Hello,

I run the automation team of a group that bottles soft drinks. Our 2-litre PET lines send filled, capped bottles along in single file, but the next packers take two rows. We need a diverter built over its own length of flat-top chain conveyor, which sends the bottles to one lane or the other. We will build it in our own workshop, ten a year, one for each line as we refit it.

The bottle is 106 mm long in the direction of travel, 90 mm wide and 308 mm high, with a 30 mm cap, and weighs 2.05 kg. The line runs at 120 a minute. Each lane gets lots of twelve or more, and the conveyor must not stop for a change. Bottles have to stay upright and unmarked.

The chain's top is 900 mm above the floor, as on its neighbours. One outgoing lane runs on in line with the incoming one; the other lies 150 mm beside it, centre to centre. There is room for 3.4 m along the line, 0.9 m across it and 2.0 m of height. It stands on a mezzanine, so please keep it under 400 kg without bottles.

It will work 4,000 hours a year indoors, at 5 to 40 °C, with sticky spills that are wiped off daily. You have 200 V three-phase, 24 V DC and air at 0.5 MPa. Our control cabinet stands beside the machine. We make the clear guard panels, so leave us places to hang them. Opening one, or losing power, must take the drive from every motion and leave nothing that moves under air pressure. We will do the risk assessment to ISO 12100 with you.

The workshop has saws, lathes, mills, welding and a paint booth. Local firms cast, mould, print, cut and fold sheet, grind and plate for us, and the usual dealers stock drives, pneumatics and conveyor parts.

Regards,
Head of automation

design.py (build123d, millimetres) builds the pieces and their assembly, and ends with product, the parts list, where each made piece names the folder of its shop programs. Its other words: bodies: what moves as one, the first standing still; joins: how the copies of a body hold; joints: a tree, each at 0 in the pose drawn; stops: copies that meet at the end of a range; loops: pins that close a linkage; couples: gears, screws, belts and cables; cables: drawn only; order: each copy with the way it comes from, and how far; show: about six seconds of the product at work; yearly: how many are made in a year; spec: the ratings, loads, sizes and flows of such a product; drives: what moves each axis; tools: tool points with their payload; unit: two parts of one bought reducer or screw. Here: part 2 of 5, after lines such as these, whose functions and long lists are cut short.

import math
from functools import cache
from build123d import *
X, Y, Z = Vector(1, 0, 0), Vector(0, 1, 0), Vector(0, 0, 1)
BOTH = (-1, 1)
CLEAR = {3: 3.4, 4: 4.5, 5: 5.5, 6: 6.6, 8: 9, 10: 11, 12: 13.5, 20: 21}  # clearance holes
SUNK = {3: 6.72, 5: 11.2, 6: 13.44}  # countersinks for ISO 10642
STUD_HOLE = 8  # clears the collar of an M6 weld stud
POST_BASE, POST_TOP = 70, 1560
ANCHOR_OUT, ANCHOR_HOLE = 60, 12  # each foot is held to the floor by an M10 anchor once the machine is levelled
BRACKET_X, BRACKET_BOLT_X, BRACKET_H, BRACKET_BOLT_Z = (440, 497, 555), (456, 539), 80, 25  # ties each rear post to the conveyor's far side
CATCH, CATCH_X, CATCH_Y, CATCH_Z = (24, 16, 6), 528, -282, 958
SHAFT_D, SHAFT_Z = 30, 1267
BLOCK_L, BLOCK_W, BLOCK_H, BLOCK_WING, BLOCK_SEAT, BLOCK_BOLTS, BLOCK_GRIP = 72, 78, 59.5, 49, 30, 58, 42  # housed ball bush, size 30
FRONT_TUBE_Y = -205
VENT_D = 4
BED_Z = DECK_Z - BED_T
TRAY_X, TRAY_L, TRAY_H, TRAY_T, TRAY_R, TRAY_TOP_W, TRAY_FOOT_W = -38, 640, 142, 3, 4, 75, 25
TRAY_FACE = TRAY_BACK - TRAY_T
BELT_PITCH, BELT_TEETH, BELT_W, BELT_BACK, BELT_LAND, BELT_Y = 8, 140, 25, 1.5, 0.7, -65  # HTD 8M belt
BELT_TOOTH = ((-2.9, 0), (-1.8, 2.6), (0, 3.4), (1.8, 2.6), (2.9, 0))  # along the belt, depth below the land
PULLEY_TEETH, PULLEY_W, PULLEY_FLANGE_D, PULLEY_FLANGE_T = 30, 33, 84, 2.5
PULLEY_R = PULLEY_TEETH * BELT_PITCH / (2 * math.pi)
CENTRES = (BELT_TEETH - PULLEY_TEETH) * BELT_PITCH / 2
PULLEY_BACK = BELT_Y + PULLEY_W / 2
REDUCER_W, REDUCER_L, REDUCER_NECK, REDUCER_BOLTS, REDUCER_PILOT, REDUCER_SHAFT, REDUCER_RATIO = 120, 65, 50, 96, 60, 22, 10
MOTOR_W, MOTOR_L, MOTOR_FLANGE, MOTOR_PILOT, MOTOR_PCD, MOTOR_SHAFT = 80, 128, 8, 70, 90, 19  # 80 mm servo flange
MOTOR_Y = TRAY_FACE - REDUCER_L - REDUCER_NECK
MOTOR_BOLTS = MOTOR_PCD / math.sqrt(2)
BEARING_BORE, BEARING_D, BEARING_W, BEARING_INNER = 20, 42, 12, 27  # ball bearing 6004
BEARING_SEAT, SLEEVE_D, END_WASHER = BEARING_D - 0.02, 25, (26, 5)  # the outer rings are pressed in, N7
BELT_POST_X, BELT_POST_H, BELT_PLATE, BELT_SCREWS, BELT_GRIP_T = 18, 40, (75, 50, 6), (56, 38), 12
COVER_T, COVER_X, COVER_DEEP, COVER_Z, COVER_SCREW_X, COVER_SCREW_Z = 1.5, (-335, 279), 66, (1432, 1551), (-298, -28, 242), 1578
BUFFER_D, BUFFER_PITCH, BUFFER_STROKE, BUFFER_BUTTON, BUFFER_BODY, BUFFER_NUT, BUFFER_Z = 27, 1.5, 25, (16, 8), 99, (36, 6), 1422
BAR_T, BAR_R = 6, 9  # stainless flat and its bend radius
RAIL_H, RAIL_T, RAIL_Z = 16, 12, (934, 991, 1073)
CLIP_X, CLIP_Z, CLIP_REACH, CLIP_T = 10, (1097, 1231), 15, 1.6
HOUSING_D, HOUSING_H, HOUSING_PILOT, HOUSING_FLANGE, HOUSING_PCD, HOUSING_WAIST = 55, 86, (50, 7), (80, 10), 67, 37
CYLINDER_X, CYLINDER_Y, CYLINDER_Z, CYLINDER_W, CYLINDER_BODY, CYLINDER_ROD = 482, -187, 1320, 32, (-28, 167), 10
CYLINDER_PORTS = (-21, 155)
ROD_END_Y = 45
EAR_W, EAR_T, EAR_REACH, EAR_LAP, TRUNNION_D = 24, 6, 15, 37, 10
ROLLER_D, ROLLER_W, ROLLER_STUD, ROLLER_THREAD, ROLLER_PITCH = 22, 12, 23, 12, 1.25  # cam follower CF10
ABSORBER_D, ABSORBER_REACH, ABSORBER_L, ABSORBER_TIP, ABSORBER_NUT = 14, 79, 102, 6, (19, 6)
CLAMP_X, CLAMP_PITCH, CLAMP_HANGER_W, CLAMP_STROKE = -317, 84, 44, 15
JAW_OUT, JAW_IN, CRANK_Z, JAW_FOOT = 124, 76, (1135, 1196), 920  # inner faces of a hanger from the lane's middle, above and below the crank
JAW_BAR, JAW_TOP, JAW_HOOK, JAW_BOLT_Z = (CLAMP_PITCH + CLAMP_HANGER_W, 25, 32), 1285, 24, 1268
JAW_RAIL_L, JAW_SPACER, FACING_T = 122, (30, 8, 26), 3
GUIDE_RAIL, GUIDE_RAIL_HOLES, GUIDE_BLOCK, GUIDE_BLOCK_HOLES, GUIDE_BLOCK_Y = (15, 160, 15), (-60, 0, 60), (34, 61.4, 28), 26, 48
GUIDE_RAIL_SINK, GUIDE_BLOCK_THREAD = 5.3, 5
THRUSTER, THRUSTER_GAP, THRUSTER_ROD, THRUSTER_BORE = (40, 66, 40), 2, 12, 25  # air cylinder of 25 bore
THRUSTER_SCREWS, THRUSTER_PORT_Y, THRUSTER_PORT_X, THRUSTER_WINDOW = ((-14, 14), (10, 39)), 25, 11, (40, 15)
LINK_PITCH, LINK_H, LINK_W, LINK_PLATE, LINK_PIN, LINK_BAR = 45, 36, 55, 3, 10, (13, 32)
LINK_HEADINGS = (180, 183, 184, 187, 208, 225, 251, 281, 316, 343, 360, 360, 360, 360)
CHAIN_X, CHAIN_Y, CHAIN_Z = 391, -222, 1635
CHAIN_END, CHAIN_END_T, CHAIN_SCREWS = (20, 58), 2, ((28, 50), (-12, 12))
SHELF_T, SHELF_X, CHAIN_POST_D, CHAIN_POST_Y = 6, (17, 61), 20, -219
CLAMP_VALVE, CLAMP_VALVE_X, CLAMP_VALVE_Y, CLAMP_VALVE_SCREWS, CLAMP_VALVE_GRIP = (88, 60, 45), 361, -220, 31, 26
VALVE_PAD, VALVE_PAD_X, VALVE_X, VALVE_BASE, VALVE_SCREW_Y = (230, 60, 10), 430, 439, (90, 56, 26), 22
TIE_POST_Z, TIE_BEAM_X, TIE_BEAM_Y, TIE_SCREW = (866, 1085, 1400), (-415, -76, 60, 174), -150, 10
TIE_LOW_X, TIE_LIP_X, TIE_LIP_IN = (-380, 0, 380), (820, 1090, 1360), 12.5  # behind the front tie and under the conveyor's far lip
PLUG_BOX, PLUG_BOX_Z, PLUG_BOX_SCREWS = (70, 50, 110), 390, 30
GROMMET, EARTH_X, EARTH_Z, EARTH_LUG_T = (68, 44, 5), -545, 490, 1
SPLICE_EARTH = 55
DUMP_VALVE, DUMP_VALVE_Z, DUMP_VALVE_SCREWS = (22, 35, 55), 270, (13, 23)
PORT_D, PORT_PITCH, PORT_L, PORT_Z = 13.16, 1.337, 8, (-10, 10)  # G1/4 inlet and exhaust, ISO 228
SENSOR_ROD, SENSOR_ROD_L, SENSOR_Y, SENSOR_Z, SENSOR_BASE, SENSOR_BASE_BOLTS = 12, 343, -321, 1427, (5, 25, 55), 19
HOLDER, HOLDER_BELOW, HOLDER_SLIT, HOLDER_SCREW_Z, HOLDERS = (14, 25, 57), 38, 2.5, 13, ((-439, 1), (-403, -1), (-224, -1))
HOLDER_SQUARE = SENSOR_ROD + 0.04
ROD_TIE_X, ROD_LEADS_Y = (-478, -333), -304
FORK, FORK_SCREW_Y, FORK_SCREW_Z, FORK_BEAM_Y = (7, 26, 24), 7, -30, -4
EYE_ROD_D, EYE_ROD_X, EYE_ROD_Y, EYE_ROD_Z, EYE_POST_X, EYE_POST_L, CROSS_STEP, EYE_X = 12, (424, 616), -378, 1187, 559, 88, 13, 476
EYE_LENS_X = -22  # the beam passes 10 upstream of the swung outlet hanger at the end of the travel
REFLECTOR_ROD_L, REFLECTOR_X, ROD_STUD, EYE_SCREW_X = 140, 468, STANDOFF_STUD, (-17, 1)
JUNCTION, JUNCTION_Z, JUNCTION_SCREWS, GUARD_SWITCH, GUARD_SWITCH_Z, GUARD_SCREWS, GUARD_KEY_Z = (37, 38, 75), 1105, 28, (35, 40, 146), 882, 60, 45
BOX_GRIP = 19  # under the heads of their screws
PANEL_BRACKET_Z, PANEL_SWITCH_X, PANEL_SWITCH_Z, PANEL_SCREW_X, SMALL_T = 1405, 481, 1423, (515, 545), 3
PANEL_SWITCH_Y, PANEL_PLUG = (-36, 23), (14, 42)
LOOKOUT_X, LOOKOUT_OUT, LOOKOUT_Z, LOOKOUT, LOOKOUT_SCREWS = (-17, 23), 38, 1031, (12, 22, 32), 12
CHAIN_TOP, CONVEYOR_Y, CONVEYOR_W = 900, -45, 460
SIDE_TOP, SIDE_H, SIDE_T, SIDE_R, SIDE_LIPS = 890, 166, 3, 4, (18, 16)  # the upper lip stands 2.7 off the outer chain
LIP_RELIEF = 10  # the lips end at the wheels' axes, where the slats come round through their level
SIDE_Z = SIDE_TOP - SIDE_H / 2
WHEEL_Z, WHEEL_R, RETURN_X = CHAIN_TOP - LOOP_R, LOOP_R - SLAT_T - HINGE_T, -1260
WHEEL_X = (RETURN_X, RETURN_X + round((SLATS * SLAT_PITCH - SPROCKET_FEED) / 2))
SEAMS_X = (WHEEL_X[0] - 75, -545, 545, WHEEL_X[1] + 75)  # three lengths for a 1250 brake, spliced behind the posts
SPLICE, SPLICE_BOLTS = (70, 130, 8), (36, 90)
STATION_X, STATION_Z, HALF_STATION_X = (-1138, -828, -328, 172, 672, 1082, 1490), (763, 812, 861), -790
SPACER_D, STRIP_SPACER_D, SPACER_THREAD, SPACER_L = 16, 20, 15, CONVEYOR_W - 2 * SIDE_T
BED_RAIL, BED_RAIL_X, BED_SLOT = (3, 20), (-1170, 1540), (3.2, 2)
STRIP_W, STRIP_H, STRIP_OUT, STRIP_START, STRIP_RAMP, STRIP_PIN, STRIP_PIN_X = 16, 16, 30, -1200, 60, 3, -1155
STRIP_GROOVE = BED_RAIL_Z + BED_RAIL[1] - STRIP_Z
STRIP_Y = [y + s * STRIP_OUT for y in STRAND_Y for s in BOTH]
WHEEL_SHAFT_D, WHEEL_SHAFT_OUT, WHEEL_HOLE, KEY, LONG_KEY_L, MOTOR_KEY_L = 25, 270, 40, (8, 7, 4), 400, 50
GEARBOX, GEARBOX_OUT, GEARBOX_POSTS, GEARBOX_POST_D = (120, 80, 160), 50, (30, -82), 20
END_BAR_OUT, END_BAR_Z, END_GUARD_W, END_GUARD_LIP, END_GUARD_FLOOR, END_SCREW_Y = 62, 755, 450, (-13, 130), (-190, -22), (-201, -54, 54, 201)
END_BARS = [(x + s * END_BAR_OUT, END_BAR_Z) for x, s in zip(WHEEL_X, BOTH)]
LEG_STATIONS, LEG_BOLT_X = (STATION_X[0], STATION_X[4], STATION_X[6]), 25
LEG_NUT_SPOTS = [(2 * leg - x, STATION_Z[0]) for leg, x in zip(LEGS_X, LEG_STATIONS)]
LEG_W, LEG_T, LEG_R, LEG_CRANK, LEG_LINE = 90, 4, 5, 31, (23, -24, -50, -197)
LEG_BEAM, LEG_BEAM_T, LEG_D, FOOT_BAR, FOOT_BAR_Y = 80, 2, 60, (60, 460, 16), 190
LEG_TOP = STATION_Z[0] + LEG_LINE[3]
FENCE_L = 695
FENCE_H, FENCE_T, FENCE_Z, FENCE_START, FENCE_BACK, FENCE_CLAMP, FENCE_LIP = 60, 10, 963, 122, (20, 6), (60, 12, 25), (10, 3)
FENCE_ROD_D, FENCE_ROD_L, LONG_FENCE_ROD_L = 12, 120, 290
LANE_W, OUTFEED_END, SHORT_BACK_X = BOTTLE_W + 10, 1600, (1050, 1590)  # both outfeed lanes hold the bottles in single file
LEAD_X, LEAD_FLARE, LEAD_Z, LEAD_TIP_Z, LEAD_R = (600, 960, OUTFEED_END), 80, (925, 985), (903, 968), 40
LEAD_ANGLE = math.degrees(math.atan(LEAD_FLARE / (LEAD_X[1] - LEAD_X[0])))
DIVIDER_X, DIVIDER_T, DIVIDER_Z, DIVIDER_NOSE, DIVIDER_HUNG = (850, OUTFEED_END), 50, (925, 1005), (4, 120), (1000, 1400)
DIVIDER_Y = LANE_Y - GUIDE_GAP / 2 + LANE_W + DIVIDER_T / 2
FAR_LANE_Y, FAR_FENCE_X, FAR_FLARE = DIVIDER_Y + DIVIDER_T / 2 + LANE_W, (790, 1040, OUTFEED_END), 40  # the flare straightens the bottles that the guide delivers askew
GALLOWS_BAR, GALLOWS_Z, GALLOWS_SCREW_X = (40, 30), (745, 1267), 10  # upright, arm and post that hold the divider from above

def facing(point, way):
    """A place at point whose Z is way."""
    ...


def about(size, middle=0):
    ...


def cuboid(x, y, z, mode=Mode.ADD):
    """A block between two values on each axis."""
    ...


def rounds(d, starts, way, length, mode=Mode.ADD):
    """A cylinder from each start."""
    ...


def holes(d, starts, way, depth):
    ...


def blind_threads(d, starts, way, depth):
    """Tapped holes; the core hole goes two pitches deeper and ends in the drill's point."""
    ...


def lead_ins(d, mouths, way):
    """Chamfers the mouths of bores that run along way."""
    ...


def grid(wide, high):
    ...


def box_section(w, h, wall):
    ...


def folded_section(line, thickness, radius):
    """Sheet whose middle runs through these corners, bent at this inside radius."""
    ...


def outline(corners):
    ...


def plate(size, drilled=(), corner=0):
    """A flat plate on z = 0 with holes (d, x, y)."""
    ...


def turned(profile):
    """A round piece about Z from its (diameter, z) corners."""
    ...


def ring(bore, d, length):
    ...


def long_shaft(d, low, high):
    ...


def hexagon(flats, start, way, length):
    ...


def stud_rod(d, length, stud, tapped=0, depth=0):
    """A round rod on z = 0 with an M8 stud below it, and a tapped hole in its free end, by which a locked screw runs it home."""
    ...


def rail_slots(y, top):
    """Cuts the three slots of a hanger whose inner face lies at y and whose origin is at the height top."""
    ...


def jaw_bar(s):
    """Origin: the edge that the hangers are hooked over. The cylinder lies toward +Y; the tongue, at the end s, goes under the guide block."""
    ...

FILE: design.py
def make_near_jaw_bar():
    return jaw_bar(-1)


def make_far_jaw_bar():
    return jaw_bar(1)


def make_clamp_hanger():
    """Origin: the inside corner of its hook."""
    crank, mid = JAW_OUT - JAW_IN, BAR_T / 2
    with BuildPart() as piece:
        line = [(JAW_HOOK, mid), (-mid, mid), (-mid, CRANK_Z[1] - JAW_TOP), (crank - mid, CRANK_Z[0] - JAW_TOP), (crank - mid, JAW_FOOT - JAW_TOP)]
        extrude(Plane.YZ * folded_section(line, BAR_T, BAR_R), amount=CLAMP_HANGER_W / 2, both=True)
        holes(CLEAR[8], [(0, 0, JAW_BOLT_Z - JAW_TOP)], -Y, BAR_T)
        rail_slots(crank, JAW_TOP)
    return piece.part


def make_jaw_spacer():
    return plate((JAW_SPACER[0], JAW_SPACER[2], JAW_SPACER[1]), [(CLEAR[8], 0, 0)], 2)


def make_jaw_rail():
    return plate((JAW_RAIL_L, RAIL_H, RAIL_T), [(8, s * CLAMP_PITCH / 2, 0) for s in BOTH])


def make_jaw_facing():
    return plate((JAW_RAIL_L, RAIL_H, FACING_T))


# ---------------------------------------------------------------- sensor mounts
def make_sensor_base():
    return plate((SENSOR_BASE[1], SENSOR_BASE[2], SENSOR_BASE[0]), [(CLEAR[6], 0, s * SENSOR_BASE_BOLTS) for s in BOTH], 2)


def make_sensor_rod():
    return plate((SENSOR_ROD, SENSOR_ROD, SENSOR_ROD_L))


def make_sensor_holder():
    """A slit block that its screw draws shut on the square rod. Origin: the rod's axis."""
    wide, deep, high = HOLDER
    with BuildPart() as piece:
        cuboid(about(wide), about(deep), (-HOLDER_BELOW, high - HOLDER_BELOW))
        cuboid(about(wide), about(HOLDER_SQUARE), about(HOLDER_SQUARE), Mode.SUBTRACT)
        cuboid(about(wide), about(HOLDER_SLIT), (0, high), Mode.SUBTRACT)
        holes(CLEAR[4], [(0, -deep / 2, HOLDER_SCREW_Z)], Y, deep / 2)
        holes(4, [(0, deep / 2, HOLDER_SCREW_Z)], -Y, deep / 2)
        holes(3, [(-wide / 2, s * FORK_SCREW_Y, FORK_SCREW_Z) for s in BOTH], X, wide)
    return piece.part


def make_eye_post():
    return stud_rod(EYE_ROD_D, EYE_POST_L, ROD_STUD)


def make_reflector_rod():
    return stud_rod(EYE_ROD_D, REFLECTOR_ROD_L, ROD_STUD)


def make_eye_rod():
    with BuildPart() as piece:
        rounds(EYE_ROD_D, [(0, 0, 0)], Z, EYE_ROD_X[1] - EYE_ROD_X[0])
    return piece.part


def make_panel_bracket():
    """Origin: on the back of the post's web, at its studs' height, under the switch."""
    up, end = PANEL_SWITCH_Z - PANEL_BRACKET_Z, PANEL_SCREW_X[1] + 10 - PANEL_SWITCH_X
    with BuildPart() as piece:
        extrude(Plane.XZ * outline([(-13, up + 13), (-13, up - 13), (19, -12), (end, -12), (end, 12), (26, 12), (10, up + 13)]), amount=SMALL_T, dir=Y)
        holes(STUD_HOLE, [(x - PANEL_SWITCH_X, 0, 0) for x in PANEL_SCREW_X], Y, SMALL_T)
        holes(12.5, [(0, 0, up)], Y, SMALL_T)
    return piece.part


# ---------------------------------------------------------------- conveyor
SPACER_SPOTS = [(x, z) for x in (*STATION_X, HALF_STATION_X) for z in STATION_Z[:2]]
STRIP_SPACER_SPOTS = [(x, STATION_Z[2]) for x in STATION_X]
TIE_DOWN_SPOTS = [(sx * BRACKET_BOLT_X[0], SIDE_Z + s * BRACKET_BOLT_Z) for sx in BOTH for s in BOTH]
UPRIGHT_SPOTS = [(x, z) for x in DIVIDER_HUNG for z in STATION_Z[::2]]


def side_holes(sy):
    """(d, x, z) of all holes in the near (-1) or far (1) side."""
    found = [(CLEAR[10], x, z) for x, z in SPACER_SPOTS + STRIP_SPACER_SPOTS + LEG_NUT_SPOTS + END_BARS]
    found += [(CLEAR[8], seam + x, SIDE_Z + z) for seam in SEAMS_X[1:3] for x, z in grid(*SPLICE_BOLTS)]
    found += [(WHEEL_HOLE, x, WHEEL_Z) for x in WHEEL_X] + [(CLEAR[12], x + s * UCFL_E / 2, WHEEL_Z) for x in WHEEL_X for s in BOTH]
    found += [(CLEAR[8], x, z) for x, z in (TIE_DOWN_SPOTS if sy > 0 else UPRIGHT_SPOTS)]
    return found + [(CLEAR[10], WHEEL_X[1] + s * GEARBOX_POSTS[0], WHEEL_Z + GEARBOX_POSTS[1]) for s in BOTH if sy > 0]


def conveyor_side(k, sy):
    """Origin: its upstream end, on the outer face, at middle height."""
    start, end = SEAMS_X[k:k + 2]
    web, (lower, upper), edge = -sy * SIDE_T / 2, [-sy * lip for lip in SIDE_LIPS], (SIDE_H - SIDE_T) / 2
    with BuildPart() as piece:
        extrude(Plane.YZ * folded_section([(upper, edge), (web, edge), (web, -edge), (lower, -edge)], SIDE_T, SIDE_R), amount=end - start, dir=X)
        for x, stop in zip(WHEEL_X, (SEAMS_X[0], SEAMS_X[-1])):
            for s in BOTH:
                cuboid((x - start, stop - start), about(2 * SIDE_LIPS[0]), (s * (SIDE_H / 2 - LIP_RELIEF), s * SIDE_H), Mode.SUBTRACT)
        for d, x, z in side_holes(sy):
            if start < x < end:
                holes(d, [(x - start, 0, z - SIDE_Z)], Y * -sy, SIDE_T)
        if sy > 0 and start < TIE_LIP_X[0] < end:
            holes(3, [(x + TIE_SCREW - start, -TIE_LIP_IN, -SIDE_H / 2) for x in TIE_LIP_X], Z, SIDE_T)
    return piece.part


def make_near_infeed_side():
    return conveyor_side(0, -1)


def make_near_middle_side():
    return conveyor_side(1, -1)


def make_near_outfeed_side():
    return conveyor_side(2, -1)


def make_far_infeed_side():
    return conveyor_side(0, 1)


def make_far_middle_side():
    return conveyor_side(1, 1)


def make_far_outfeed_side():
    return conveyor_side(2, 1)


def make_splice_plate():
    return plate(SPLICE, [(8, x, y) for x, y in grid(*SPLICE_BOLTS)] + [(5, 0, SPLICE_EARTH)], 3)


def spacer(d):
    with BuildPart() as piece:
        rounds(d, [(0, -SPACER_L / 2, 0)], Y, SPACER_L)
        for s in BOTH:
            blind_threads(10, [(0, s * SPACER_L / 2, 0)], Y * -s, SPACER_THREAD)
    return piece.part


def make_spacer():
    return spacer(SPACER_D)


def make_strip_spacer():
    top = STRIP_SPACER_D / 2
    with BuildPart() as piece:
        add(spacer(STRIP_SPACER_D))
        for y in STRIP_Y:
            cuboid(about(STRIP_SPACER_D), about(BED_SLOT[0], y), (top - BED_SLOT[1], top), Mode.SUBTRACT)
    return piece.part


def make_guard_bar():
    with BuildPart() as piece:
        add(spacer(SPACER_D))
        holes(5, [(SPACER_D / 2, y, 0) for y in END_SCREW_Y], -X, SPACER_D)
    return piece.part


def make_bed_rail():
    thick, high = BED_RAIL
    with BuildPart() as piece:
        cuboid(BED_RAIL_X, about(thick), (0, high))
        holes(STRIP_PIN, [(STRIP_PIN_X, -thick / 2, high - STRIP_GROOVE / 2)], Y, thick)
    return piece.part


def make_wear_strip():
    """Its side guides the chain's hinges; a ramp takes the slats from the return wheel."""
    ramp = STRIP_H * math.tan(math.radians(STRIP_RAMP))
    with BuildPart() as piece:
        extrude(Plane.XZ * outline([(STRIP_START, 0), (BED_RAIL_X[1], 0), (BED_RAIL_X[1], STRIP_H), (STRIP_START + ramp, STRIP_H)]), amount=STRIP_W / 2, both=True)
        cuboid((STRIP_START, BED_RAIL_X[1]), about(BED_RAIL[0] + 0.2), (0, STRIP_GROOVE), Mode.SUBTRACT)
        holes(STRIP_PIN, [(STRIP_PIN_X, -STRIP_W / 2, STRIP_GROOVE / 2)], Y, STRIP_W)
    return piece.part


GEARBOX_Y = CONVEYOR_W / 2 + GEARBOX_OUT
KEYS = ((0, LONG_KEY_L), (GEARBOX_Y + GEARBOX[1] / 2, MOTOR_KEY_L))  # middle and length, DIN 6885


def make_drive_shaft():
    """Along Z, from the conveyor's middle; the keyways face +X."""
    with BuildPart() as piece:
        add(long_shaft(WHEEL_SHAFT_D, -WHEEL_SHAFT_OUT, GEARBOX_Y + GEARBOX[1]))
        with BuildSketch(Plane.YZ.offset(WHEEL_SHAFT_D / 2)):
            for z, length in KEYS:
                with Locations((0, z)):
                    SlotOverall(length, KEY[0], rotation=90)
        extrude(amount=-KEY[2], mode=Mode.SUBTRACT)
    return piece.part


def make_return_shaft():
    return long_shaft(WHEEL_SHAFT_D, -WHEEL_SHAFT_OUT, WHEEL_SHAFT_OUT)


def make_end_guard():
    """Shuts the nips at a row of wheels; its lip stands 4 off the chain. Origin: on the bar that it is screwed to."""
    wall = (SPACER_D + COVER_T) / 2
    with BuildPart() as piece:
        line = [END_GUARD_LIP, (wall, END_GUARD_LIP[1]), (wall, END_GUARD_FLOOR[1]), END_GUARD_FLOOR]
        extrude(Plane.XZ * folded_section(line, COVER_T, COVER_T), amount=END_GUARD_W / 2, both=True)
        holes(CLEAR[5], [(SPACER_D / 2, y, 0) for y in END_SCREW_Y], X, COVER_T)
    return piece.part


def make_gearbox_post():
    return ring(CLEAR[10], GEARBOX_POST_D, GEARBOX_OUT)


def make_leg_bracket():
    """Origin: between its bolts, on the conveyor's side."""
    mid = -LEG_T / 2
    with BuildPart() as piece:
        extrude(Plane.YZ * folded_section(list(zip((mid, mid, mid - LEG_CRANK, mid - LEG_CRANK), LEG_LINE)), LEG_T, LEG_R), amount=LEG_W / 2, both=True)
        fillet(piece.edges().filter_by(Axis.Y).group_by(Axis.Z)[-1], 5)
        holes(CLEAR[10], [(s * LEG_BOLT_X, 0, 0) for s in BOTH], -Y, LEG_T)
    return piece.part


def make_leg_beam():
    with BuildPart() as piece:
        extrude(Plane.XZ * box_section(LEG_BEAM, LEG_BEAM, LEG_BEAM_T), amount=CONVEYOR_W / 2 + LEG_CRANK, both=True)
        holes(VENT_D, [(0, 0, -LEG_BEAM / 2)], Z, LEG_BEAM_T)
    return piece.part


def make_leg_tube():
    return ring(LEG_D - 2 * LEG_BEAM_T, LEG_D, LEG_TOP - POST_BASE)


def make_foot_bar():
    return plate(FOOT_BAR, [(16, 0, s * FOOT_BAR_Y) for s in BOTH] + [(VENT_D, 0, 0)])


FENCE_HOLES = (0, STATION_X[1] - STATION_X[0])


def make_fence():
    """A fixed guide; origin at its first screw, on the face that the bottles touch (+Y)."""
    with BuildPart() as piece:
        cuboid((-FENCE_START, FENCE_L - FENCE_START), (-FENCE_T - FENCE_LIP[1], 0), about(FENCE_H))
        cuboid((-FENCE_START, FENCE_L - FENCE_START), (-FENCE_T - FENCE_LIP[1], -FENCE_T), about(FENCE_H - 2 * FENCE_LIP[0]), Mode.SUBTRACT)
        with Locations(*[facing((x, 0, 0), Y) for x in FENCE_HOLES]):
            CounterSinkHole(CLEAR[6] / 2, SUNK[6] / 2, counter_sink_angle=90)
    return piece.part


def fence_back(span, screws):
    with BuildPart() as piece:
        cuboid(span, (-FENCE_T - FENCE_BACK[1], -FENCE_T), about(FENCE_BACK[0]))
        holes(CLEAR[6], [(x, -FENCE_T, 0) for x in screws], -Y, FENCE_BACK[1])
    return piece.part


def make_fence_back():
    return fence_back((-FENCE_START, FENCE_L - FENCE_START), FENCE_HOLES)


def make_short_fence_back():
    return fence_back(SHORT_BACK_X, STATION_X[-2:])


def lead_in_recess():
    """The sunk field between the lips of the lead-in fence, along its flare from the knee."""
    tip, lip = (LEAD_X[0] - LEAD_X[1]) / math.cos(math.radians(LEAD_ANGLE)) - 20, FENCE_LIP[0]
    (low, high), (tip_low, tip_high) = [(a + lip - FENCE_Z, b - lip - FENCE_Z) for a, b in (LEAD_Z, LEAD_TIP_Z)]
    with BuildSketch() as field:
        add(outline([(tip, tip_low), (-20, low), (-20, high), (tip, tip_high)]))
        fillet(field.vertices(), 10)
    return field.sketch


def make_lead_in_fence(sunk=FENCE_LIP[1]):
    """The near guide of the outfeed, flared and lowered to take the swinging rails. Origin: at the knee, on its inner face, at its screws' height."""
    tip, end = LEAD_X[0] - LEAD_X[1], LEAD_X[2] - LEAD_X[1]
    (low, high), (tip_low, tip_high) = [[z - FENCE_Z for z in pair] for pair in (LEAD_Z, LEAD_TIP_Z)]
    with BuildPart() as piece:
        extrude(folded_section([(tip, -LEAD_FLARE - FENCE_T / 2), (0, -FENCE_T / 2), (end, -FENCE_T / 2)], FENCE_T, LEAD_R), amount=2 * FENCE_H, both=True)
        side = outline([(tip - 5, tip_low), (-10, low), (end, low), (end, high), (-10, high), (tip - 5, tip_high)])
        extrude(Plane.XZ * side, amount=2 * LEAD_FLARE, both=True, mode=Mode.INTERSECT)
        back = Pos(0, -FENCE_T / 2, 0) * Rot(0, 0, LEAD_ANGLE) * Plane.XZ.offset(FENCE_T / 2 - sunk).location
        extrude(back * lead_in_recess(), amount=FENCE_T, dir=-Y.rotate(Axis.Z, LEAD_ANGLE), mode=Mode.SUBTRACT)
        with Locations(*[facing((x - LEAD_X[1], 0, 0), Y) for x in STATION_X[-2:]]):
            CounterSinkHole(CLEAR[6] / 2, SUNK[6] / 2, FENCE_T, 90)
    return piece.part


def make_far_fence():
    """The far guide of the outfeed. Origin: at the knee, on its inner face, at its screws' height."""
    tip, knee, end = FAR_FENCE_X
    with BuildPart() as piece:
        extrude(folded_section([(tip - knee, FAR_FLARE + FENCE_T / 2), (0, FENCE_T / 2), (end - knee, FENCE_T / 2)], FENCE_T, LEAD_R), amount=FENCE_H / 2, both=True)
        with Locations(*[facing((x - knee, 0, 0), -Y) for x in STATION_X[-2:]]):
            CounterSinkHole(CLEAR[6] / 2, SUNK[6] / 2, FENCE_T, 90)
    return piece.part


def fence_rod(length):
    with BuildPart() as piece:
        rounds(FENCE_ROD_D, [(0, 0, 0)], Z, length)
        blind_threads(6, [(0, 0, 0)], Z, 20)
    return piece.part


def make_fence_rod():
    return fence_rod(FENCE_ROD_L)


def make_long_fence_rod():
    return fence_rod(LONG_FENCE_ROD_L)


def make_divider():
    """Parts the two lanes; origin at its nose, on its lower edge. It is bolted from below, so that nothing stands on its sides."""
    long, high, (tip, wedge) = DIVIDER_X[1] - DIVIDER_X[0], DIVIDER_Z[1] - DIVIDER_Z[0], DIVIDER_NOSE
    side = [(0, tip / 2), (wedge, DIVIDER_T / 2), (long, DIVIDER_T / 2)]
    with BuildPart() as piece:
        extrude(outline(side + [(x, -y) for x, y in side[::-1]]), amount=high, dir=Z)
        holes(CLEAR[10], [(x - DIVIDER_X[0], 0, 0) for x in DIVIDER_HUNG], Z, high)
    return piece.part


def gallows_bar(foot):
    """An upright bar from the height foot; origin in its top, which is tapped for the arm."""
    with BuildPart() as piece:
        cuboid(about(GALLOWS_BAR[0]), about(GALLOWS_BAR[1]), (foot - GALLOWS_Z[1], 0))
        blind_threads(6, [(s * GALLOWS_SCREW_X, 0, 0) for s in BOTH], -Z, 18)
    return piece.part


def make_divider_post():
    with BuildPart() as piece:
        add(gallows_bar(DIVIDER_Z[1]))
        blind_threads(10, [(0, 0, DIVIDER_Z[1] - GALLOWS_Z[1])], Z, 24)
    return piece.part


def make_divider_upright():
    with BuildPart() as piece:
        add(gallows_bar(GALLOWS_Z[0]))
        holes(CLEAR[8], [(0, -GALLOWS_BAR[1] / 2, z - GALLOWS_Z[1]) for z in STATION_Z[::2]], Y, GALLOWS_BAR[1])
    return piece.part


UPRIGHT_Y = CONVEYOR_Y - (CONVEYOR_W + GALLOWS_BAR[1]) / 2


def make_divider_arm():
    """Origin: on the upright's top."""
    (wide, thick), reach = GALLOWS_BAR, DIVIDER_Y - UPRIGHT_Y
    with BuildPart() as piece:
        cuboid(about(wide), (-thick / 2, reach + thick / 2), (0, thick))
        holes(CLEAR[6], [(s * GALLOWS_SCREW_X, y, 0) for s in BOTH for y in (0, reach)], Z, thick)
    return piece.part


# ---------------------------------------------------------------- bought units, to their outer sizes
ORIGIN = [(0, 0, 0)]


def make_levelling_foot():
    """The anchor's lug points to -Y."""
    with BuildPart() as piece:
        add(turned([(0, 0), (80, 0), (80, 6), (34, 20), (0, 20)]))
        with BuildSketch():
            with Locations((0, -ANCHOR_OUT / 2)):
                SlotCenterToCenter(ANCHOR_OUT, 30, rotation=90)
        extrude(amount=6)
        holes(ANCHOR_HOLE, [(0, -ANCHOR_OUT, 0)], Z, 6)
        hexagon(19, (0, 0, 20), Z, 9)
        rounds(16, [(0, 0, 29)], Z, 100)
    return piece.part


def weld_stud(d, length):
    return turned([(0, 0), (d + 1, 0), (d + 1, 0.8), (d, 0.8), (d, length), (0, length)])


def make_weld_nut():
    with BuildPart() as piece:
        hexagon(14, (0, 0, 0), Z, 6.5)
        Hole(4)
    return piece.part


def make_guard_catch():
    with BuildPart() as piece:
        add(plate(CATCH, corner=2))
        with Locations((0, 0, CATCH[2])):
            CounterSinkHole(CLEAR[3] / 2, SUNK[3] / 2, counter_sink_angle=90)
    return piece.part

def make_bush_block():
    """The shaft runs along X through the origin, the seat lies above it."""
    wing, low, half = BLOCK_SEAT - BLOCK_WING, BLOCK_SEAT - BLOCK_H, BLOCK_W / 2
    side = [(half, BLOCK_SEAT), (half, 15), (half - 2, 11), (half - 2, wing), (20, wing), (15, low)]
    with BuildPart() as piece:
        extrude(Plane.YZ * outline(side + [(-y, z) for y, z in side[::-1]]), amount=BLOCK_L / 2, both=True)
        holes(SHAFT_D + 0.04, [(-BLOCK_L / 2, 0, 0)], X, BLOCK_L)
        for s in BOTH:
            holes(45, [(s * BLOCK_L / 2, 0, 0)], X * -s, 4)  # down to the bush's lip seal
            lead_ins(SHAFT_D + 0.04, [(s * (BLOCK_L / 2 - 4), 0, 0)], X * -s)
            cuboid(about(46), (s * (half - 2), s * (half - 2.6)), (-14, 4), Mode.SUBTRACT)  # field for the type plate
        with Locations(*[facing((x, y, wing), -Z) for x, y in grid(BLOCK_BOLTS, BLOCK_BOLTS)]):
            CounterBoreHole(3.5, 5.5, BLOCK_WING - BLOCK_GRIP)
    return piece.part


def make_end_buffer():
    """Its button lies at the origin, with the plunger out."""
    (button, thick), body = BUFFER_BUTTON, BUFFER_BUTTON[1] + BUFFER_STROKE
    end = body + BUFFER_BODY
    with BuildPart() as piece:
        add(turned([(0, 0), (button - 2, 0), (button, 1), (button, thick), (8, thick), (8, body), (BUFFER_D - 2, body), (BUFFER_D, body + 1), (BUFFER_D, end - 5), (0, end - 5)]))
        hexagon(14, (0, 0, end - 5), Z, 5)
    return piece.part


def make_buffer_nut():
    with BuildPart() as piece:
        hexagon(BUFFER_NUT[0], (0, 0, 0), Z, BUFFER_NUT[1])
        Hole(BUFFER_D / 2)
    return piece.part


def make_bearing_outer_ring():
    return ring(BEARING_INNER + 0.1, BEARING_D, BEARING_W)


def make_bearing_inner_ring():
    return ring(BEARING_BORE, BEARING_INNER, BEARING_W)


def parallel_key(length, width, height):
    """DIN 6885 form A, along X."""
    with BuildPart() as piece:
        with BuildSketch():
            SlotOverall(length, width)
        extrude(amount=height)
        chamfer(piece.faces().filter_by(Axis.Z).edges(), 0.3)
    return piece.part


# The motor, the reducer and the pulleys lie along Y, with the origin on their axis.
def make_servo_motor():
    with BuildPart() as piece:
        with BuildSketch(Plane.XZ):
            RectangleRounded(MOTOR_W, MOTOR_W, 6)
        extrude(amount=MOTOR_FLANGE)
        with BuildSketch(Plane.XZ.offset(MOTOR_FLANGE)) as stator:
            Rectangle(MOTOR_W, MOTOR_W)
            chamfer(stator.vertices(), 16)
            with GridLocations(MOTOR_BOLTS, MOTOR_BOLTS, 2, 2):
                Circle(7, mode=Mode.SUBTRACT)  # flutes for the key
        extrude(amount=MOTOR_L - MOTOR_FLANGE)
        cuboid(about(MOTOR_W + 2), about(1, 26 - MOTOR_L), about(MOTOR_W + 2), Mode.SUBTRACT)  # seam of the encoder's cap
        rounds(MOTOR_W - 6, [(0, 25 - MOTOR_L, 0)], Y, 2)
        rounds(MOTOR_PILOT, ORIGIN, Y, 3)
        holes(MOTOR_SHAFT + 0.1, [(0, 3, 0)], -Y, 100)
        holes(46.4, [(0, -16, 0)], -Y, 66)
        holes(CLEAR[6], [(x, 0, z) for x, z in grid(MOTOR_BOLTS, MOTOR_BOLTS)], -Y, MOTOR_FLANGE)
        for y in MOTOR_PLUG_Y:
            cuboid(about(28), about(18, y - MOTOR_Y), (MOTOR_W / 2 - 1, MOTOR_W / 2 + 14))
    return piece.part


MOTOR_PLUG_Y = (MOTOR_Y - 86, MOTOR_Y - 116)  # power, encoder


def make_servo_rotor():
    with BuildPart() as piece:
        rounds(MOTOR_SHAFT, [(0, 35, 0)], -Y, 131)
        rounds(46, [(0, -17, 0)], -Y, 64)
    return piece.part


def make_reducer_case():
    """Origin: on its output flange."""
    back = -REDUCER_L - REDUCER_NECK
    with BuildPart() as piece:
        with BuildSketch(Plane.XZ):
            RectangleRounded(REDUCER_W, REDUCER_W, 14)
        extrude(amount=REDUCER_L)
        chamfer(piece.faces().filter_by(Axis.Y).edges(), 3)
        rounds(104, [(0, -REDUCER_L, 0)], -Y, 8)
        rounds(72, [(0, -REDUCER_L, 0)], -Y, REDUCER_NECK)
        with BuildSketch(Plane.XZ.offset(-back)):
            RectangleRounded(MOTOR_W + 4, MOTOR_W + 4, 6)
        extrude(amount=-24)
        rounds(REDUCER_PILOT, ORIGIN, Y, TRAY_T + 1)
        holes(30.1, [(0, TRAY_T + 1, 0)], -Y, 54)
        holes(84.1, [(0, -19.9, 0)], -Y, 29.7)
        holes(40.1, [(0, -49, 0)], -Y, 2)
        holes(9, [HUB_SCREW], X, MOTOR_W)  # for the key of the clamping hub
        holes(40.1, [(0, -50, 0)], -Y, -back - 50)
        holes(MOTOR_PILOT + 0.04, [(0, back, 0)], Y, 4)
        holes(6, [(x, back, z) for x, z in grid(MOTOR_BOLTS, MOTOR_BOLTS)], Y, 16)
        with Locations(*[facing((x, -REDUCER_L, z), -Y) for x, z in grid(REDUCER_BOLTS, REDUCER_BOLTS)]):
            CounterBoreHole(CLEAR[8] / 2, 7.5, REDUCER_SINK, REDUCER_L)
    return piece.part


REDUCER_SINK, PULLEY_KEY, HUB_SCREW = 3, (25, 6, 6), (5, 17 - REDUCER_L - REDUCER_NECK, 14)
PULLEY_KEY_Z = REDUCER_SHAFT / 2 - 3.5


def make_reducer_output():
    shoulder, end = PULLEY_BACK - PULLEY_W - TRAY_FACE, PULLEY_BACK - TRAY_FACE - 1
    with BuildPart() as piece:
        rounds(30, [(0, shoulder, 0)], -Y, shoulder + 20)
        rounds(84, [(0, -20, 0)], -Y, 29.5)  # the planet carrier
        rounds(REDUCER_SHAFT, ORIGIN, Y, end)
        with BuildSketch(Plane.XY.offset(PULLEY_KEY_Z)):
            with Locations((0, BELT_Y - TRAY_FACE)):
                SlotOverall(*PULLEY_KEY[:2], rotation=90)
        extrude(amount=PULLEY_KEY[2], mode=Mode.SUBTRACT)
        holes(8, [(0, end, 0)], -Y, 19)
        holes(14.1, [(0, -49.5, 0)], Y, 22)
    return piece.part


def make_reducer_input():
    """The sun shaft, with the slit hub that clamps the motor's shaft."""
    back = -REDUCER_L - REDUCER_NECK
    with BuildPart() as piece:
        rounds(40, [(0, -50.5, 0)], -Y, -back - 58.5)
        rounds(14, [(0, -50.5, 0)], Y, 22)
        holes(MOTOR_SHAFT, [(0, back, 0)], Y, 37)
        cuboid(about(1.5), (back, back + 30), (0, 20), Mode.SUBTRACT)
        holes(4, [HUB_SCREW], -X, 20)
        holes(CLEAR[4], [HUB_SCREW], -X, HUB_SCREW[0])
        holes(7.6, [HUB_SCREW], X, 20)
    return piece.part


def belt_point(s, out):
    """The point s along the belt from the top of the drive pulley, and out from the pitch line."""
    r, half = PULLEY_R + out, PULLEY_TEETH * BELT_PITCH / 2
    second, s = divmod(s % (BELT_TEETH * BELT_PITCH), CENTRES + half)
    turn = max(s - CENTRES, 0) / PULLEY_R
    x, z = min(s, CENTRES) + r * math.sin(turn), r * math.cos(turn)
    return (CENTRES - x, -z) if second else (x, z)


def make_belt():
    teeth = [belt_point((k + 0.5) * BELT_PITCH + u, -BELT_LAND - deep) for k in range(BELT_TEETH) for u, deep in BELT_TOOTH]
    with BuildPart() as piece:
        with BuildSketch(Plane.XZ):
            with Locations((CENTRES / 2, 0)):
                SlotCenterToCenter(CENTRES, 2 * (PULLEY_R + BELT_BACK))
            add(outline(teeth), mode=Mode.SUBTRACT)
        extrude(amount=BELT_W / 2, both=True)
    return piece.part


def pulley_blank():
    rim = [(-(PULLEY_R - BELT_LAND - 1.06 * deep) * math.sin(a), (PULLEY_R - BELT_LAND - 1.06 * deep) * math.cos(a))
           for k in range(PULLEY_TEETH) for u, deep in BELT_TOOTH for a in [((k + 0.5) * BELT_PITCH + 1.06 * u) / PULLEY_R]]
    with BuildPart() as piece:
        extrude(Plane.XZ * outline(rim), amount=PULLEY_W / 2, both=True)
        for s in BOTH:
            rounds(PULLEY_FLANGE_D, [(0, s * PULLEY_W / 2, 0)], Y * -s, PULLEY_FLANGE_T)
    return piece.part


def make_drive_pulley():
    with BuildPart() as piece:
        add(pulley_blank())
        holes(REDUCER_SHAFT + 0.02, [(0, -PULLEY_W / 2, 0)], Y, PULLEY_W)
        cuboid(about(PULLEY_KEY[1] + 0.02), about(PULLEY_W), (0, PULLEY_KEY_Z + PULLEY_KEY[2] + 0.3), Mode.SUBTRACT)
    return piece.part


def make_idler_pulley():
    with BuildPart() as piece:
        add(pulley_blank())
        holes(HOUSING_WAIST, [(0, -PULLEY_W / 2, 0)], Y, PULLEY_W)
        for s in BOTH:
            holes(BEARING_SEAT, [(0, s * PULLEY_W / 2, 0)], Y * -s, BEARING_W)
    return piece.part


def make_belt_grip():
    """Toothed clamp plate; its lands lie on z = 0."""
    with BuildPart() as piece:
        add(plate((*BELT_PLATE[:2], BELT_GRIP_T), [(CLEAR[6], x, y) for x, y in grid(*BELT_SCREWS)]))
        for k in range(-5, 5):
            groove = outline([((k + 0.5) * BELT_PITCH + 1.02 * u, 1.02 * deep) for u, deep in BELT_TOOTH])
            extrude(Plane.XZ * groove, amount=BELT_PLATE[1] / 2, both=True, mode=Mode.SUBTRACT)
    return piece.part


def rail_section(play):
    """Of the profile rail, hanging from z = 0."""
    wide, waist, high = GUIDE_RAIL[0] / 2 + play, GUIDE_RAIL[0] / 2 - 2 + play, GUIDE_RAIL[2]
    side = [(wide, 0), (wide, -6.8), (waist, -8.7), (waist, -10.2), (wide, -12), (wide, -high - play)]
    return Plane.XZ * outline(side + [(-x, z) for x, z in side[::-1]])


def make_jaw_guide_rail():
    with BuildPart() as piece:
        extrude(rail_section(0), amount=GUIDE_RAIL[1] / 2, both=True)
        with Locations(*[facing((0, y, -GUIDE_RAIL[2]), -Z) for y in GUIDE_RAIL_HOLES]):
            CounterBoreHole(CLEAR[4] / 2, 3.75, GUIDE_RAIL_SINK)
    return piece.part


def make_jaw_guide_block():
    wide, long, high = GUIDE_BLOCK
    with BuildPart() as piece:
        cuboid(about(wide), about(long - 22), (-high, -4.3))
        cuboid(about(wide - 1), about(long), (1 - high, -4.3))  # end caps and seals
        extrude(rail_section(0.05), amount=long / 2, both=True, mode=Mode.SUBTRACT)
        holes(4, [(x, y, -high) for x, y in grid(GUIDE_BLOCK_HOLES, GUIDE_BLOCK_HOLES)], Z, GUIDE_BLOCK_THREAD)
    return piece.part


THRUSTER_AXIS, THRUSTER_PISTON = JAW_BOLT_Z - BED_Z, (-50, -36)


def make_thruster_body():
    """Cylinder of the near jaw; origin over the lane's middle, on the bed plate."""
    (wide, long, high), (front, back) = THRUSTER, THRUSTER_PISTON
    with BuildPart() as piece:
        cuboid(about(wide), (-THRUSTER_GAP - long, -THRUSTER_GAP), (-high, 0))
        chamfer(piece.edges().filter_by(Axis.Y), 2)
        holes(THRUSTER_ROD + 0.06, [(0, -THRUSTER_GAP - long, THRUSTER_AXIS)], Y, long / 2)
        holes(THRUSTER_BORE + 0.06, [(0, front, THRUSTER_AXIS)], Y, back - front + CLAMP_STROKE)
        holes(5, [(x, -y, 0) for x in THRUSTER_SCREWS[0] for y in THRUSTER_SCREWS[1]], -Z, 12)
        rounds(11, [(s * THRUSTER_PORT_X, -THRUSTER_PORT_Y, 0) for s in BOTH], Z, 16)  # push-in fittings with flow controls
        cuboid(about(6), about(10, -THRUSTER_PORT_Y), (0, 5))  # piston switch
    return piece.part


def make_thruster_rod():
    tip, (front, back) = JAW_BAR[1] - JAW_OUT, THRUSTER_PISTON
    with BuildPart() as piece:
        rounds(THRUSTER_ROD, [(0, tip, THRUSTER_AXIS)], Y, front - tip)
        rounds(THRUSTER_BORE, [(0, front, THRUSTER_AXIS)], Y, back - front)
        holes(6, [(0, tip, THRUSTER_AXIS)], Y, 12)
    return piece.part


ELBOW_Z, ELBOW_OUT = 32, 16


def make_swing_barrel():
    """Origin: between its trunnions; the rod leaves toward +Y."""
    head, nose = CYLINDER_BODY
    with BuildPart() as piece:
        cuboid(about(CYLINDER_W), (head, 12), about(CYLINDER_W))
        cuboid(about(CYLINDER_W), (nose - 25, nose), about(CYLINDER_W))
        chamfer(piece.edges().filter_by(Axis.Y), 3)
        rounds(CYLINDER_W - 2, [(0, head, 0)], Y, nose - head)
        rounds(26, [(0, head, 0)], -Y, 3)
        holes(4, [(x, head, z) for x, z in grid(23, 23)], Y, 5)
        for s in BOTH:
            rounds(16, ORIGIN, Z * s, CYLINDER_W / 2 + 0.5)
            holes(6, [(0, 0, s * (CYLINDER_W / 2 + 0.5))], Z * -s, 11)
        rounds(11, [(0, y, 0) for y in CYLINDER_PORTS], Z, ELBOW_Z + 5.5)  # elbows with flow controls
        rounds(10, [(0, y, ELBOW_Z) for y in CYLINDER_PORTS], X, ELBOW_OUT)
        holes(25.06, [(0, 14, 0)], Y, nose - 26)
        holes(CYLINDER_ROD + 0.06, [(0, nose, 0)], -Y, 20)
    return piece.part


def make_swing_switch():
    with BuildPart() as piece:
        cuboid((CYLINDER_W / 2, CYLINDER_W / 2 + 28), (-20, -17), (-20, 20))
        fillet(piece.edges().filter_by(Axis.Y).group_by(Axis.X)[-1], 4)
        cuboid((CYLINDER_W / 2, CYLINDER_W / 2 + 8), (-20, CYLINDER_BODY[1] - 10), about(10))
        holes(6, [(CYLINDER_W / 2 + 12, -20, 11)], Y, 3)
    return piece.part


def make_swing_rod():
    with BuildPart() as piece:
        rounds(25, [(0, 20, 0)], Y, 10)
        rounds(CYLINDER_ROD, [(0, 20, 0)], Y, ROD_TIP - 20)
    return piece.part


ROD_END_D = 10  # bore in the ball (H7)
ROD_END_TH = 10  # thread
ROD_END_B = 14  # ball width
ROD_END_C = 10.5  # eye width
ROD_END_HEAD = 26  # eye diameter
ROD_END_BALL = 19.05  # ball diameter
ROD_END_H = 43  # ball's centre to the end of the shank
ROD_END_TL = 20  # thread length
ROD_END_NECK = 15  # shank diameter
ROD_END_AF = 17  # hexagon across flats
ROD_END_HEX = 6.5  # hexagon length


def make_rod_end_body():
    with BuildPart() as body:
        with Locations(Location((0, 0, 0), (90, 0, 0))):
            Cylinder(ROD_END_HEAD / 2, ROD_END_C)
        fillet(body.edges().filter_by(GeomType.CIRCLE), ROD_END_C * 0.15)
        with Locations((0, 0, -ROD_END_H)):
            Cylinder(ROD_END_NECK / 2, ROD_END_H - ROD_END_BALL / 4 - ROD_END_HEAD / 4, align=(Align.CENTER, Align.CENTER, Align.MIN))
        with BuildSketch(Plane.XY.offset(-ROD_END_H)):
            RegularPolygon(ROD_END_AF / 2, 6, major_radius=False)
        extrude(amount=ROD_END_HEX)
        with Locations((0, 0, -ROD_END_H)):
            Cylinder(ROD_END_TH / 2, ROD_END_TL, align=(Align.CENTER, Align.CENTER, Align.MIN), mode=Mode.SUBTRACT)  # tapped
        with Locations(Location((0, ROD_END_C / 2, 0), (90, 0, 0)), Location((0, -ROD_END_C / 2, 0), (90, 0, 0))):
            Cylinder(ROD_END_BALL * 0.35 + ROD_END_HEAD * 0.15, ROD_END_C * 0.1, mode=Mode.SUBTRACT)  # the race lies a little below the eye's faces
        Sphere(ROD_END_BALL / 2 + 0.03, mode=Mode.SUBTRACT)
    return body.part


def make_rod_end_ball():
    with BuildPart() as ball:
        Sphere(ROD_END_BALL / 2)
        Box(ROD_END_BALL, ROD_END_B, ROD_END_BALL, mode=Mode.INTERSECT)
        with Locations(Location((0, 0, 0), (90, 0, 0))):
            Cylinder(ROD_END_D / 2, ROD_END_B, mode=Mode.SUBTRACT)
    return ball.part


ROD_TIP = ROD_END_Y - CYLINDER_Y - ROD_END_H + 15


def make_trunnion_pin():
    with BuildPart() as piece:
        add(turned([(0, -16), (6, -16), (6, -7), (TRUNNION_D, -7), (TRUNNION_D, 0), (14, 0), (14, 4), (0, 4)]))
        add(key_socket(4, 4, 3), mode=Mode.SUBTRACT)
    return piece.part


def make_roller_stud():
    """A cam follower's stud; its collar bears on z = 0."""
    end = ROLLER_W + 1.2
    with BuildPart() as piece:
        add(turned([(0, -ROLLER_STUD), (10, -ROLLER_STUD), (10, 0), (15, 0), (15, 0.5), (12, 0.5), (12, end - 0.5), (15, end - 0.5), (15, end), (0, end)]))
        add(key_socket(4, end, 5), mode=Mode.SUBTRACT)
    return piece.part


def make_roller():
    return turned([(12.04, 0.6), (ROLLER_D, 0.6), (ROLLER_D, 0.6 + ROLLER_W), (12.04, 0.6 + ROLLER_W)])


def make_shock_absorber():
    with BuildPart() as piece:
        with Locations((0, 0, ABSORBER_TIP)):
            Sphere(ABSORBER_TIP)
        rounds(2 * ABSORBER_TIP, [(0, 0, ABSORBER_TIP)], Z, 6)
        rounds(ABSORBER_D, [(0, 0, 12)], Z, ABSORBER_L - 12)
    return piece.part


def chain_pivots():
    points = [Vector(CHAIN_X, CHAIN_Y, CHAIN_Z)]
    for heading in LINK_HEADINGS:
        points.append(points[-1] + X.rotate(Axis.Y, -heading) * LINK_PITCH)
    return points


PIVOTS = chain_pivots()
LOW_SHELF_Z = round(PIVOTS[-1].Z) - LINK_H / 2 - SHELF_T
OUTER_CHEEK, INNER_CHEEK = (LINK_W / 2 - LINK_PLATE, LINK_W / 2), (LINK_W / 2 - 2 * LINK_PLATE - 0.3, LINK_W / 2 - LINK_PLATE - 0.3)


def make_chain_link():
    """Eyes at the origin, pins one pitch along X."""
    with BuildPart() as piece:
        for s in BOTH:
            for (low, high), pivot, other in ((OUTER_CHEEK, 0, LINK_PITCH), (INNER_CHEEK, LINK_PITCH, 0)):
                rounds(LINK_H, [(pivot, s * low, 0)], Y * s, LINK_PLATE)
                cuboid((pivot, LINK_BAR[pivot == 0]), (s * low, s * high), about(LINK_H))
                holes(LINK_H + 0.6, [(other, s * low, 0)], Y * s, LINK_PLATE)
            cuboid((19.5, 25.5), (s * INNER_CHEEK[0], s * OUTER_CHEEK[1]), about(LINK_H))
            cuboid(LINK_BAR, about(2 * INNER_CHEEK[1]), (s * LINK_H / 2, s * (LINK_H / 2 - LINK_PLATE)))
            holes(LINK_PIN + 0.2, [(0, s * OUTER_CHEEK[0], 0)], Y * s, LINK_PLATE)
            rounds(LINK_PIN, [(LINK_PITCH, s * INNER_CHEEK[1], 0)], Y * s, LINK_PLATE)
    return piece.part


def chain_bracket(cheek):
    """An end bracket of the cable chain about its pivot, reaching toward +X; the inner one has the pins."""
    low, r = -LINK_H / 2, LINK_H / 2 - 0.5
    with BuildPart() as piece:
        for s in BOTH:
            rounds(2 * r, [(0, s * cheek[0], 0)], Y * s, LINK_PLATE)
            extrude(Plane.XZ.offset(-s * cheek[0]) * outline([(0, -r), (CHAIN_END[0], low), (CHAIN_END[1], low), (CHAIN_END[1], low + 10), (5, r - 0.8), (0, r - 0.8)]), amount=LINK_PLATE, dir=Y * s)
            if cheek is INNER_CHEEK:
                rounds(LINK_PIN, [(0, s * cheek[1], 0)], Y * s, LINK_PLATE)
            else:
                holes(LINK_PIN + 0.2, [(0, s * cheek[0], 0)], Y * s, LINK_PLATE)
        cuboid(CHAIN_END, about(2 * cheek[1]), (low, low + CHAIN_END_T))
        holes(CLEAR[5], [(x, y, low) for x in CHAIN_SCREWS[0] for y in CHAIN_SCREWS[1]], Z, CHAIN_END_T)
    return piece.part


def make_clamp_valve():
    """The clamp's solenoid valve, in one block with the carriage's terminals."""
    long, deep, high = CLAMP_VALVE
    with BuildPart() as piece:
        add(plate(CLAMP_VALVE, corner=2))
        for x in (-24, -2, 20):
            cuboid(about(19, x), (-deep / 2, 6 - deep / 2), (high - 13, high - 3), Mode.SUBTRACT)
        with Locations(*[(s * CLAMP_VALVE_SCREWS, FRONT_TUBE_Y - CLAMP_VALVE_Y, high) for s in BOTH]):
            CounterBoreHole(CLEAR[3] / 2, 3.25, high - CLAMP_VALVE_GRIP)
    return piece.part


def make_swing_valve():
    base = VALVE_BASE[2]
    with BuildPart() as piece:
        add(plate(VALVE_BASE, [(CLEAR[4], 0, s * VALVE_SCREW_Y) for s in BOTH], 2))
        cuboid(about(100), about(30), (base, base + 24))
        for s in BOTH:
            cuboid((s * 50, s * 75), about(28), (base - 3, base + 35))  # solenoid
            cuboid((s * 46, s * 64), (-26, 8), (base + 28, base + 55))  # its plug
            rounds(13, [(s * 64, -18, base + 47)], X * s, 16)
    return piece.part


TIE_ROOM, TIE_BASE = (30, 20), 3


def make_cable_tie():
    """A tie on its screwed mount; the cables run along X."""
    with BuildPart() as piece:
        with BuildSketch(Plane.YZ):
            with Locations((0, TIE_BASE + TIE_ROOM[1] / 2)):
                RectangleRounded(TIE_ROOM[0] + 2.4, TIE_ROOM[1] + 2.4, 6.2)
                RectangleRounded(*TIE_ROOM, 5, mode=Mode.SUBTRACT)
        extrude(amount=2.4, both=True)
        cuboid((-5, TIE_SCREW + 7), about(15), (0, TIE_BASE))
        cuboid(about(6), about(7), (TIE_BASE + TIE_ROOM[1] + 0.5, TIE_BASE + TIE_ROOM[1] + 5))
        with Locations((TIE_SCREW, 0, TIE_BASE)):
            CounterSinkHole(CLEAR[3] / 2, SUNK[3] / 2, TIE_BASE, 90)
    return piece.part


def make_rod_tie():
    """Round the sensor rod and the leads behind it; origin on the rod's axis."""
    half, back = SENSOR_ROD / 2, ROD_LEADS_Y + 2 - SENSOR_Y
    with BuildPart() as piece:
        cuboid(about(2.5), (-half - 1, back + 1), (-half - 1, half + 1))
        fillet(piece.edges().filter_by(Axis.X), 1)
        cuboid(about(2.5), (-half, back), (-half, half), Mode.SUBTRACT)
        cuboid(about(4.5), about(4.5), (half + 1, half + 4))
    return piece.part


def make_lead_clip():
    """A P-clip on z = 0 with its screw at the origin; the lead runs along Y."""
    with BuildPart() as piece:
        cuboid((-5, CLIP_REACH), about(10), (0, CLIP_T))
        rounds(6.4, [(CLIP_REACH, -5, 3.2)], Y, 10)
        holes(4, [(CLIP_REACH, -5, 3.2)], Y, 10)
        holes(CLEAR[4], ORIGIN, Z, CLIP_T)
    return piece.part


def make_dump_valve():
    """Stands on x = 0, with the origin between its screws. The outlet faces +Y; inlet and exhaust face -Y."""
    (thick, deep, high), (off, step) = DUMP_VALVE, DUMP_VALVE_SCREWS
    mid, front, back = -thick / 2, -off - deep / 2, -off + deep / 2
    with BuildPart() as piece:
        cuboid((-thick, 0), (front, back), (-high / 2 - 5, high / 2 + 14))
        fillet(piece.edges().filter_by(Axis.Z), 1)
        cuboid((1 - thick, -1), (back - 30, back + 25), (high / 2 + 14, high / 2 + 43))  # coil and plug
        rounds(15, [(mid, back + 14, high / 2 + 43)], Z, 8)
        rounds(17, [(mid, back, 0)], Y, 18)
        holes(PORT_D, PORTS, Y, PORT_L + 3)
        holes(CLEAR[4], [(0, 0, s * step) for s in BOTH], -X, thick)
    return piece.part


PORTS = [(-DUMP_VALVE[0] / 2, -DUMP_VALVE_SCREWS[0] - DUMP_VALVE[1] / 2, z) for z in PORT_Z]


def make_air_coupling():
    """The plug for the shop's hose; its hexagon bears on z = 0."""
    with BuildPart() as piece:
        add(turned([(0, -PORT_L), (PORT_D, -PORT_L), (PORT_D, 0), (12, 0), (12, 12), (9.5, 13), (9.5, 16), (12, 17), (12, 20), (10, 22), (10, 28), (0, 28)]))
        hexagon(17, (0, 0, 0), Z, 7)
        Hole(3.6)
    return piece.part


def make_silencer():
    with BuildPart() as piece:
        add(turned([(0, -PORT_L), (PORT_D, -PORT_L), (PORT_D, 5), (11, 24), (0, 24)]))
        hexagon(15, (0, 0, 0), Z, 5)
    return piece.part


def make_plug_box():
    """Origin: the middle of its back. Keyed sockets for the cabinet's cables stand on its -X side."""
    wide, deep, high = PLUG_BOX
    with BuildPart() as piece:
        cuboid(about(wide), (0, deep), about(high))
        fillet(piece.edges().filter_by(Axis.Y), 5)
        sockets = [(-wide / 2, deep / 2, z) for z in (-39, -13, 13, 39)]
        rounds(22, sockets, -X, 14)
        holes(16, [(x - 14, y, z) for x, y, z in sockets], X, 10)
        holes(5, [(0, 0, s * PLUG_BOX_SCREWS) for s in BOTH], Y, 10)
    return piece.part


def make_earth_lug():
    """A ring terminal on z = 0; its wire leaves toward +Y."""
    with BuildPart() as piece:
        add(ring(5.3, 10, EARTH_LUG_T))
        cuboid(about(4), (4, 9), (0, EARTH_LUG_T))
        rounds(4.4, [(0, 8, 2.2)], Y, 8)
    return piece.part


def make_fork_sensor():
    """Origin: between its screws; the flag passes along X between its prongs."""
    thick, wide, high = FORK
    with BuildPart() as piece:
        cuboid(about(thick), about(wide), (-7, 6))
        for s in BOTH:
            cuboid(about(thick - 1), (FORK_BEAM_Y + s * 2.5, FORK_BEAM_Y + s * 7), (6 - high, -7))
        holes(CLEAR[3], [(-thick / 2, s * FORK_SCREW_Y, 0) for s in BOTH], X, thick)
    return piece.part


def make_cross_clamp():
    """Origin: on the rod that runs along Y."""
    with BuildPart() as piece:
        cuboid(about(20), about(20), (-10, CROSS_STEP + 10))
        chamfer(piece.edges().filter_by(Axis.Z), 1)
        holes(EYE_ROD_D, [(0, -10, 0)], Y, 20)
        holes(EYE_ROD_D, [(-10, 0, CROSS_STEP)], X, 20)
        rounds(9, [(0, -10, CROSS_STEP)], -Y, 4)  # head of its clamping screw
    return piece.part


def make_eye_clamp():
    with BuildPart() as piece:
        cuboid(about(44), about(24), (-12, 12))
        chamfer(piece.edges().filter_by(Axis.X), 3)
        holes(EYE_ROD_D, [(-22, 0, 0)], X, 44)
        holes(3, [(x, 0, 12) for x in EYE_SCREW_X], -Z, 5.5)
    return piece.part


def make_counting_eye():
    with BuildPart() as piece:
        cuboid((-28, 7), about(20), (12, 25))
        fillet(piece.edges().filter_by(Axis.Y), 2)
        rounds(8, [(EYE_LENS_X, 10, 18)], Y, 1)
        with Locations(*[(x, 0, 25) for x in EYE_SCREW_X]):
            CounterBoreHole(CLEAR[3] / 2, 3, 2)
    return piece.part


def make_reflector():
    with BuildPart() as piece:
        cuboid(about(48), (-28, -20), about(58))
        fillet(piece.edges().filter_by(Axis.Y), 3)
        cuboid(about(42), (-28, -27), about(46), Mode.SUBTRACT)
        cuboid(about(24), (-20, 11), about(22))
        holes(EYE_ROD_D, [(-12, 0, 0)], X, 24)
    return piece.part


def screwed_box(size, step):
    """A small housing that stands on x = 0 and is held by two M4 screws."""
    with BuildPart() as piece:
        cuboid((0, size[0]), about(size[1]), about(size[2]))
        fillet(piece.edges().filter_by(Axis.X), 2)
        with Locations(*[facing((size[0], 0, s * step), X) for s in BOTH]):
            CounterBoreHole(CLEAR[4] / 2, 4, size[0] - BOX_GRIP)
    return piece.part


def make_junction_gland():
    with BuildPart() as piece:
        hexagon(19, (JUNCTION[0] / 2, 0, JUNCTION[2] / 2), Z, 18)
        rounds(14, [(JUNCTION[0] / 2, 0, JUNCTION[2] / 2)], Z, 27)
    return piece.part


def make_guard_switch():
    """It locks the panel's key, which can enter from either side."""
    with BuildPart() as piece:
        add(screwed_box(GUARD_SWITCH, GUARD_SCREWS))
        cuboid(about(4, GUARD_SWITCH[0] / 2), about(GUARD_SWITCH[1]), about(14, GUARD_KEY_Z), Mode.SUBTRACT)
    return piece.part


def make_panel_switch():
    """An M12 photocell that looks along -Y at the front panel, with its angled plug; origin on the bracket's front."""
    (nose, tail), (plug, high) = PANEL_SWITCH_Y, PANEL_PLUG
    with BuildPart() as piece:
        rounds(12, [(0, nose, 0)], Y, tail - nose)
        holes(9, [(0, nose, 0)], Y, 1)
        cuboid(about(plug), (tail, tail + plug), (-plug / 2, 20))
        fillet(piece.edges().filter_by(Axis.Z), 3)
        rounds(10, [(0, tail + plug / 2, 0)], Z, high)
    return piece.part


def make_lookout():
    with BuildPart() as piece:
        cuboid((0, LOOKOUT[0]), (-4, LOOKOUT[1] - 4), about(LOOKOUT[2]))
        fillet(piece.edges().filter_by(Axis.X), 2)
        holes(CLEAR[3], [(0, 0, s * LOOKOUT_SCREWS) for s in BOTH], X, LOOKOUT[0])
    return piece.part


def make_regulator_body():
    """Filter-regulator with its fittings; origin between its ports."""
    with BuildPart() as piece:
        cuboid(about(42), about(42), (-24, 22))
        chamfer(piece.edges().filter_by(Axis.Z), 4)
        rounds(14, [(-48, 0, 0)], X, 111)
        hexagon(17, (30, 0, 0), X, 8)
        rounds(16, [(56, 0, -8)], Z, 36)
    return piece.part


def make_pressure_switch():
    """On the regulator's front, with its display and three keys."""
    with BuildPart() as piece:
        cuboid(about(30), (-40, -21), about(30))
        cuboid(about(22), (-40, -39), (-3, 11), Mode.SUBTRACT)
        for x in (-8, 0, 8):
            cuboid(about(5, x), (-41, -40), (-11, -7))
    return piece.part


def make_hose_union():
    """A straight push-in union in the feed hose."""
    ends = [(17, 21), (17, 17), (14, 16), (14, 14), (18, 13), (18, 3), (15, 2)]
    return turned([(6.5, 21), *ends, *[(d, -z) for d, z in ends[::-1]], (6.5, -21)])
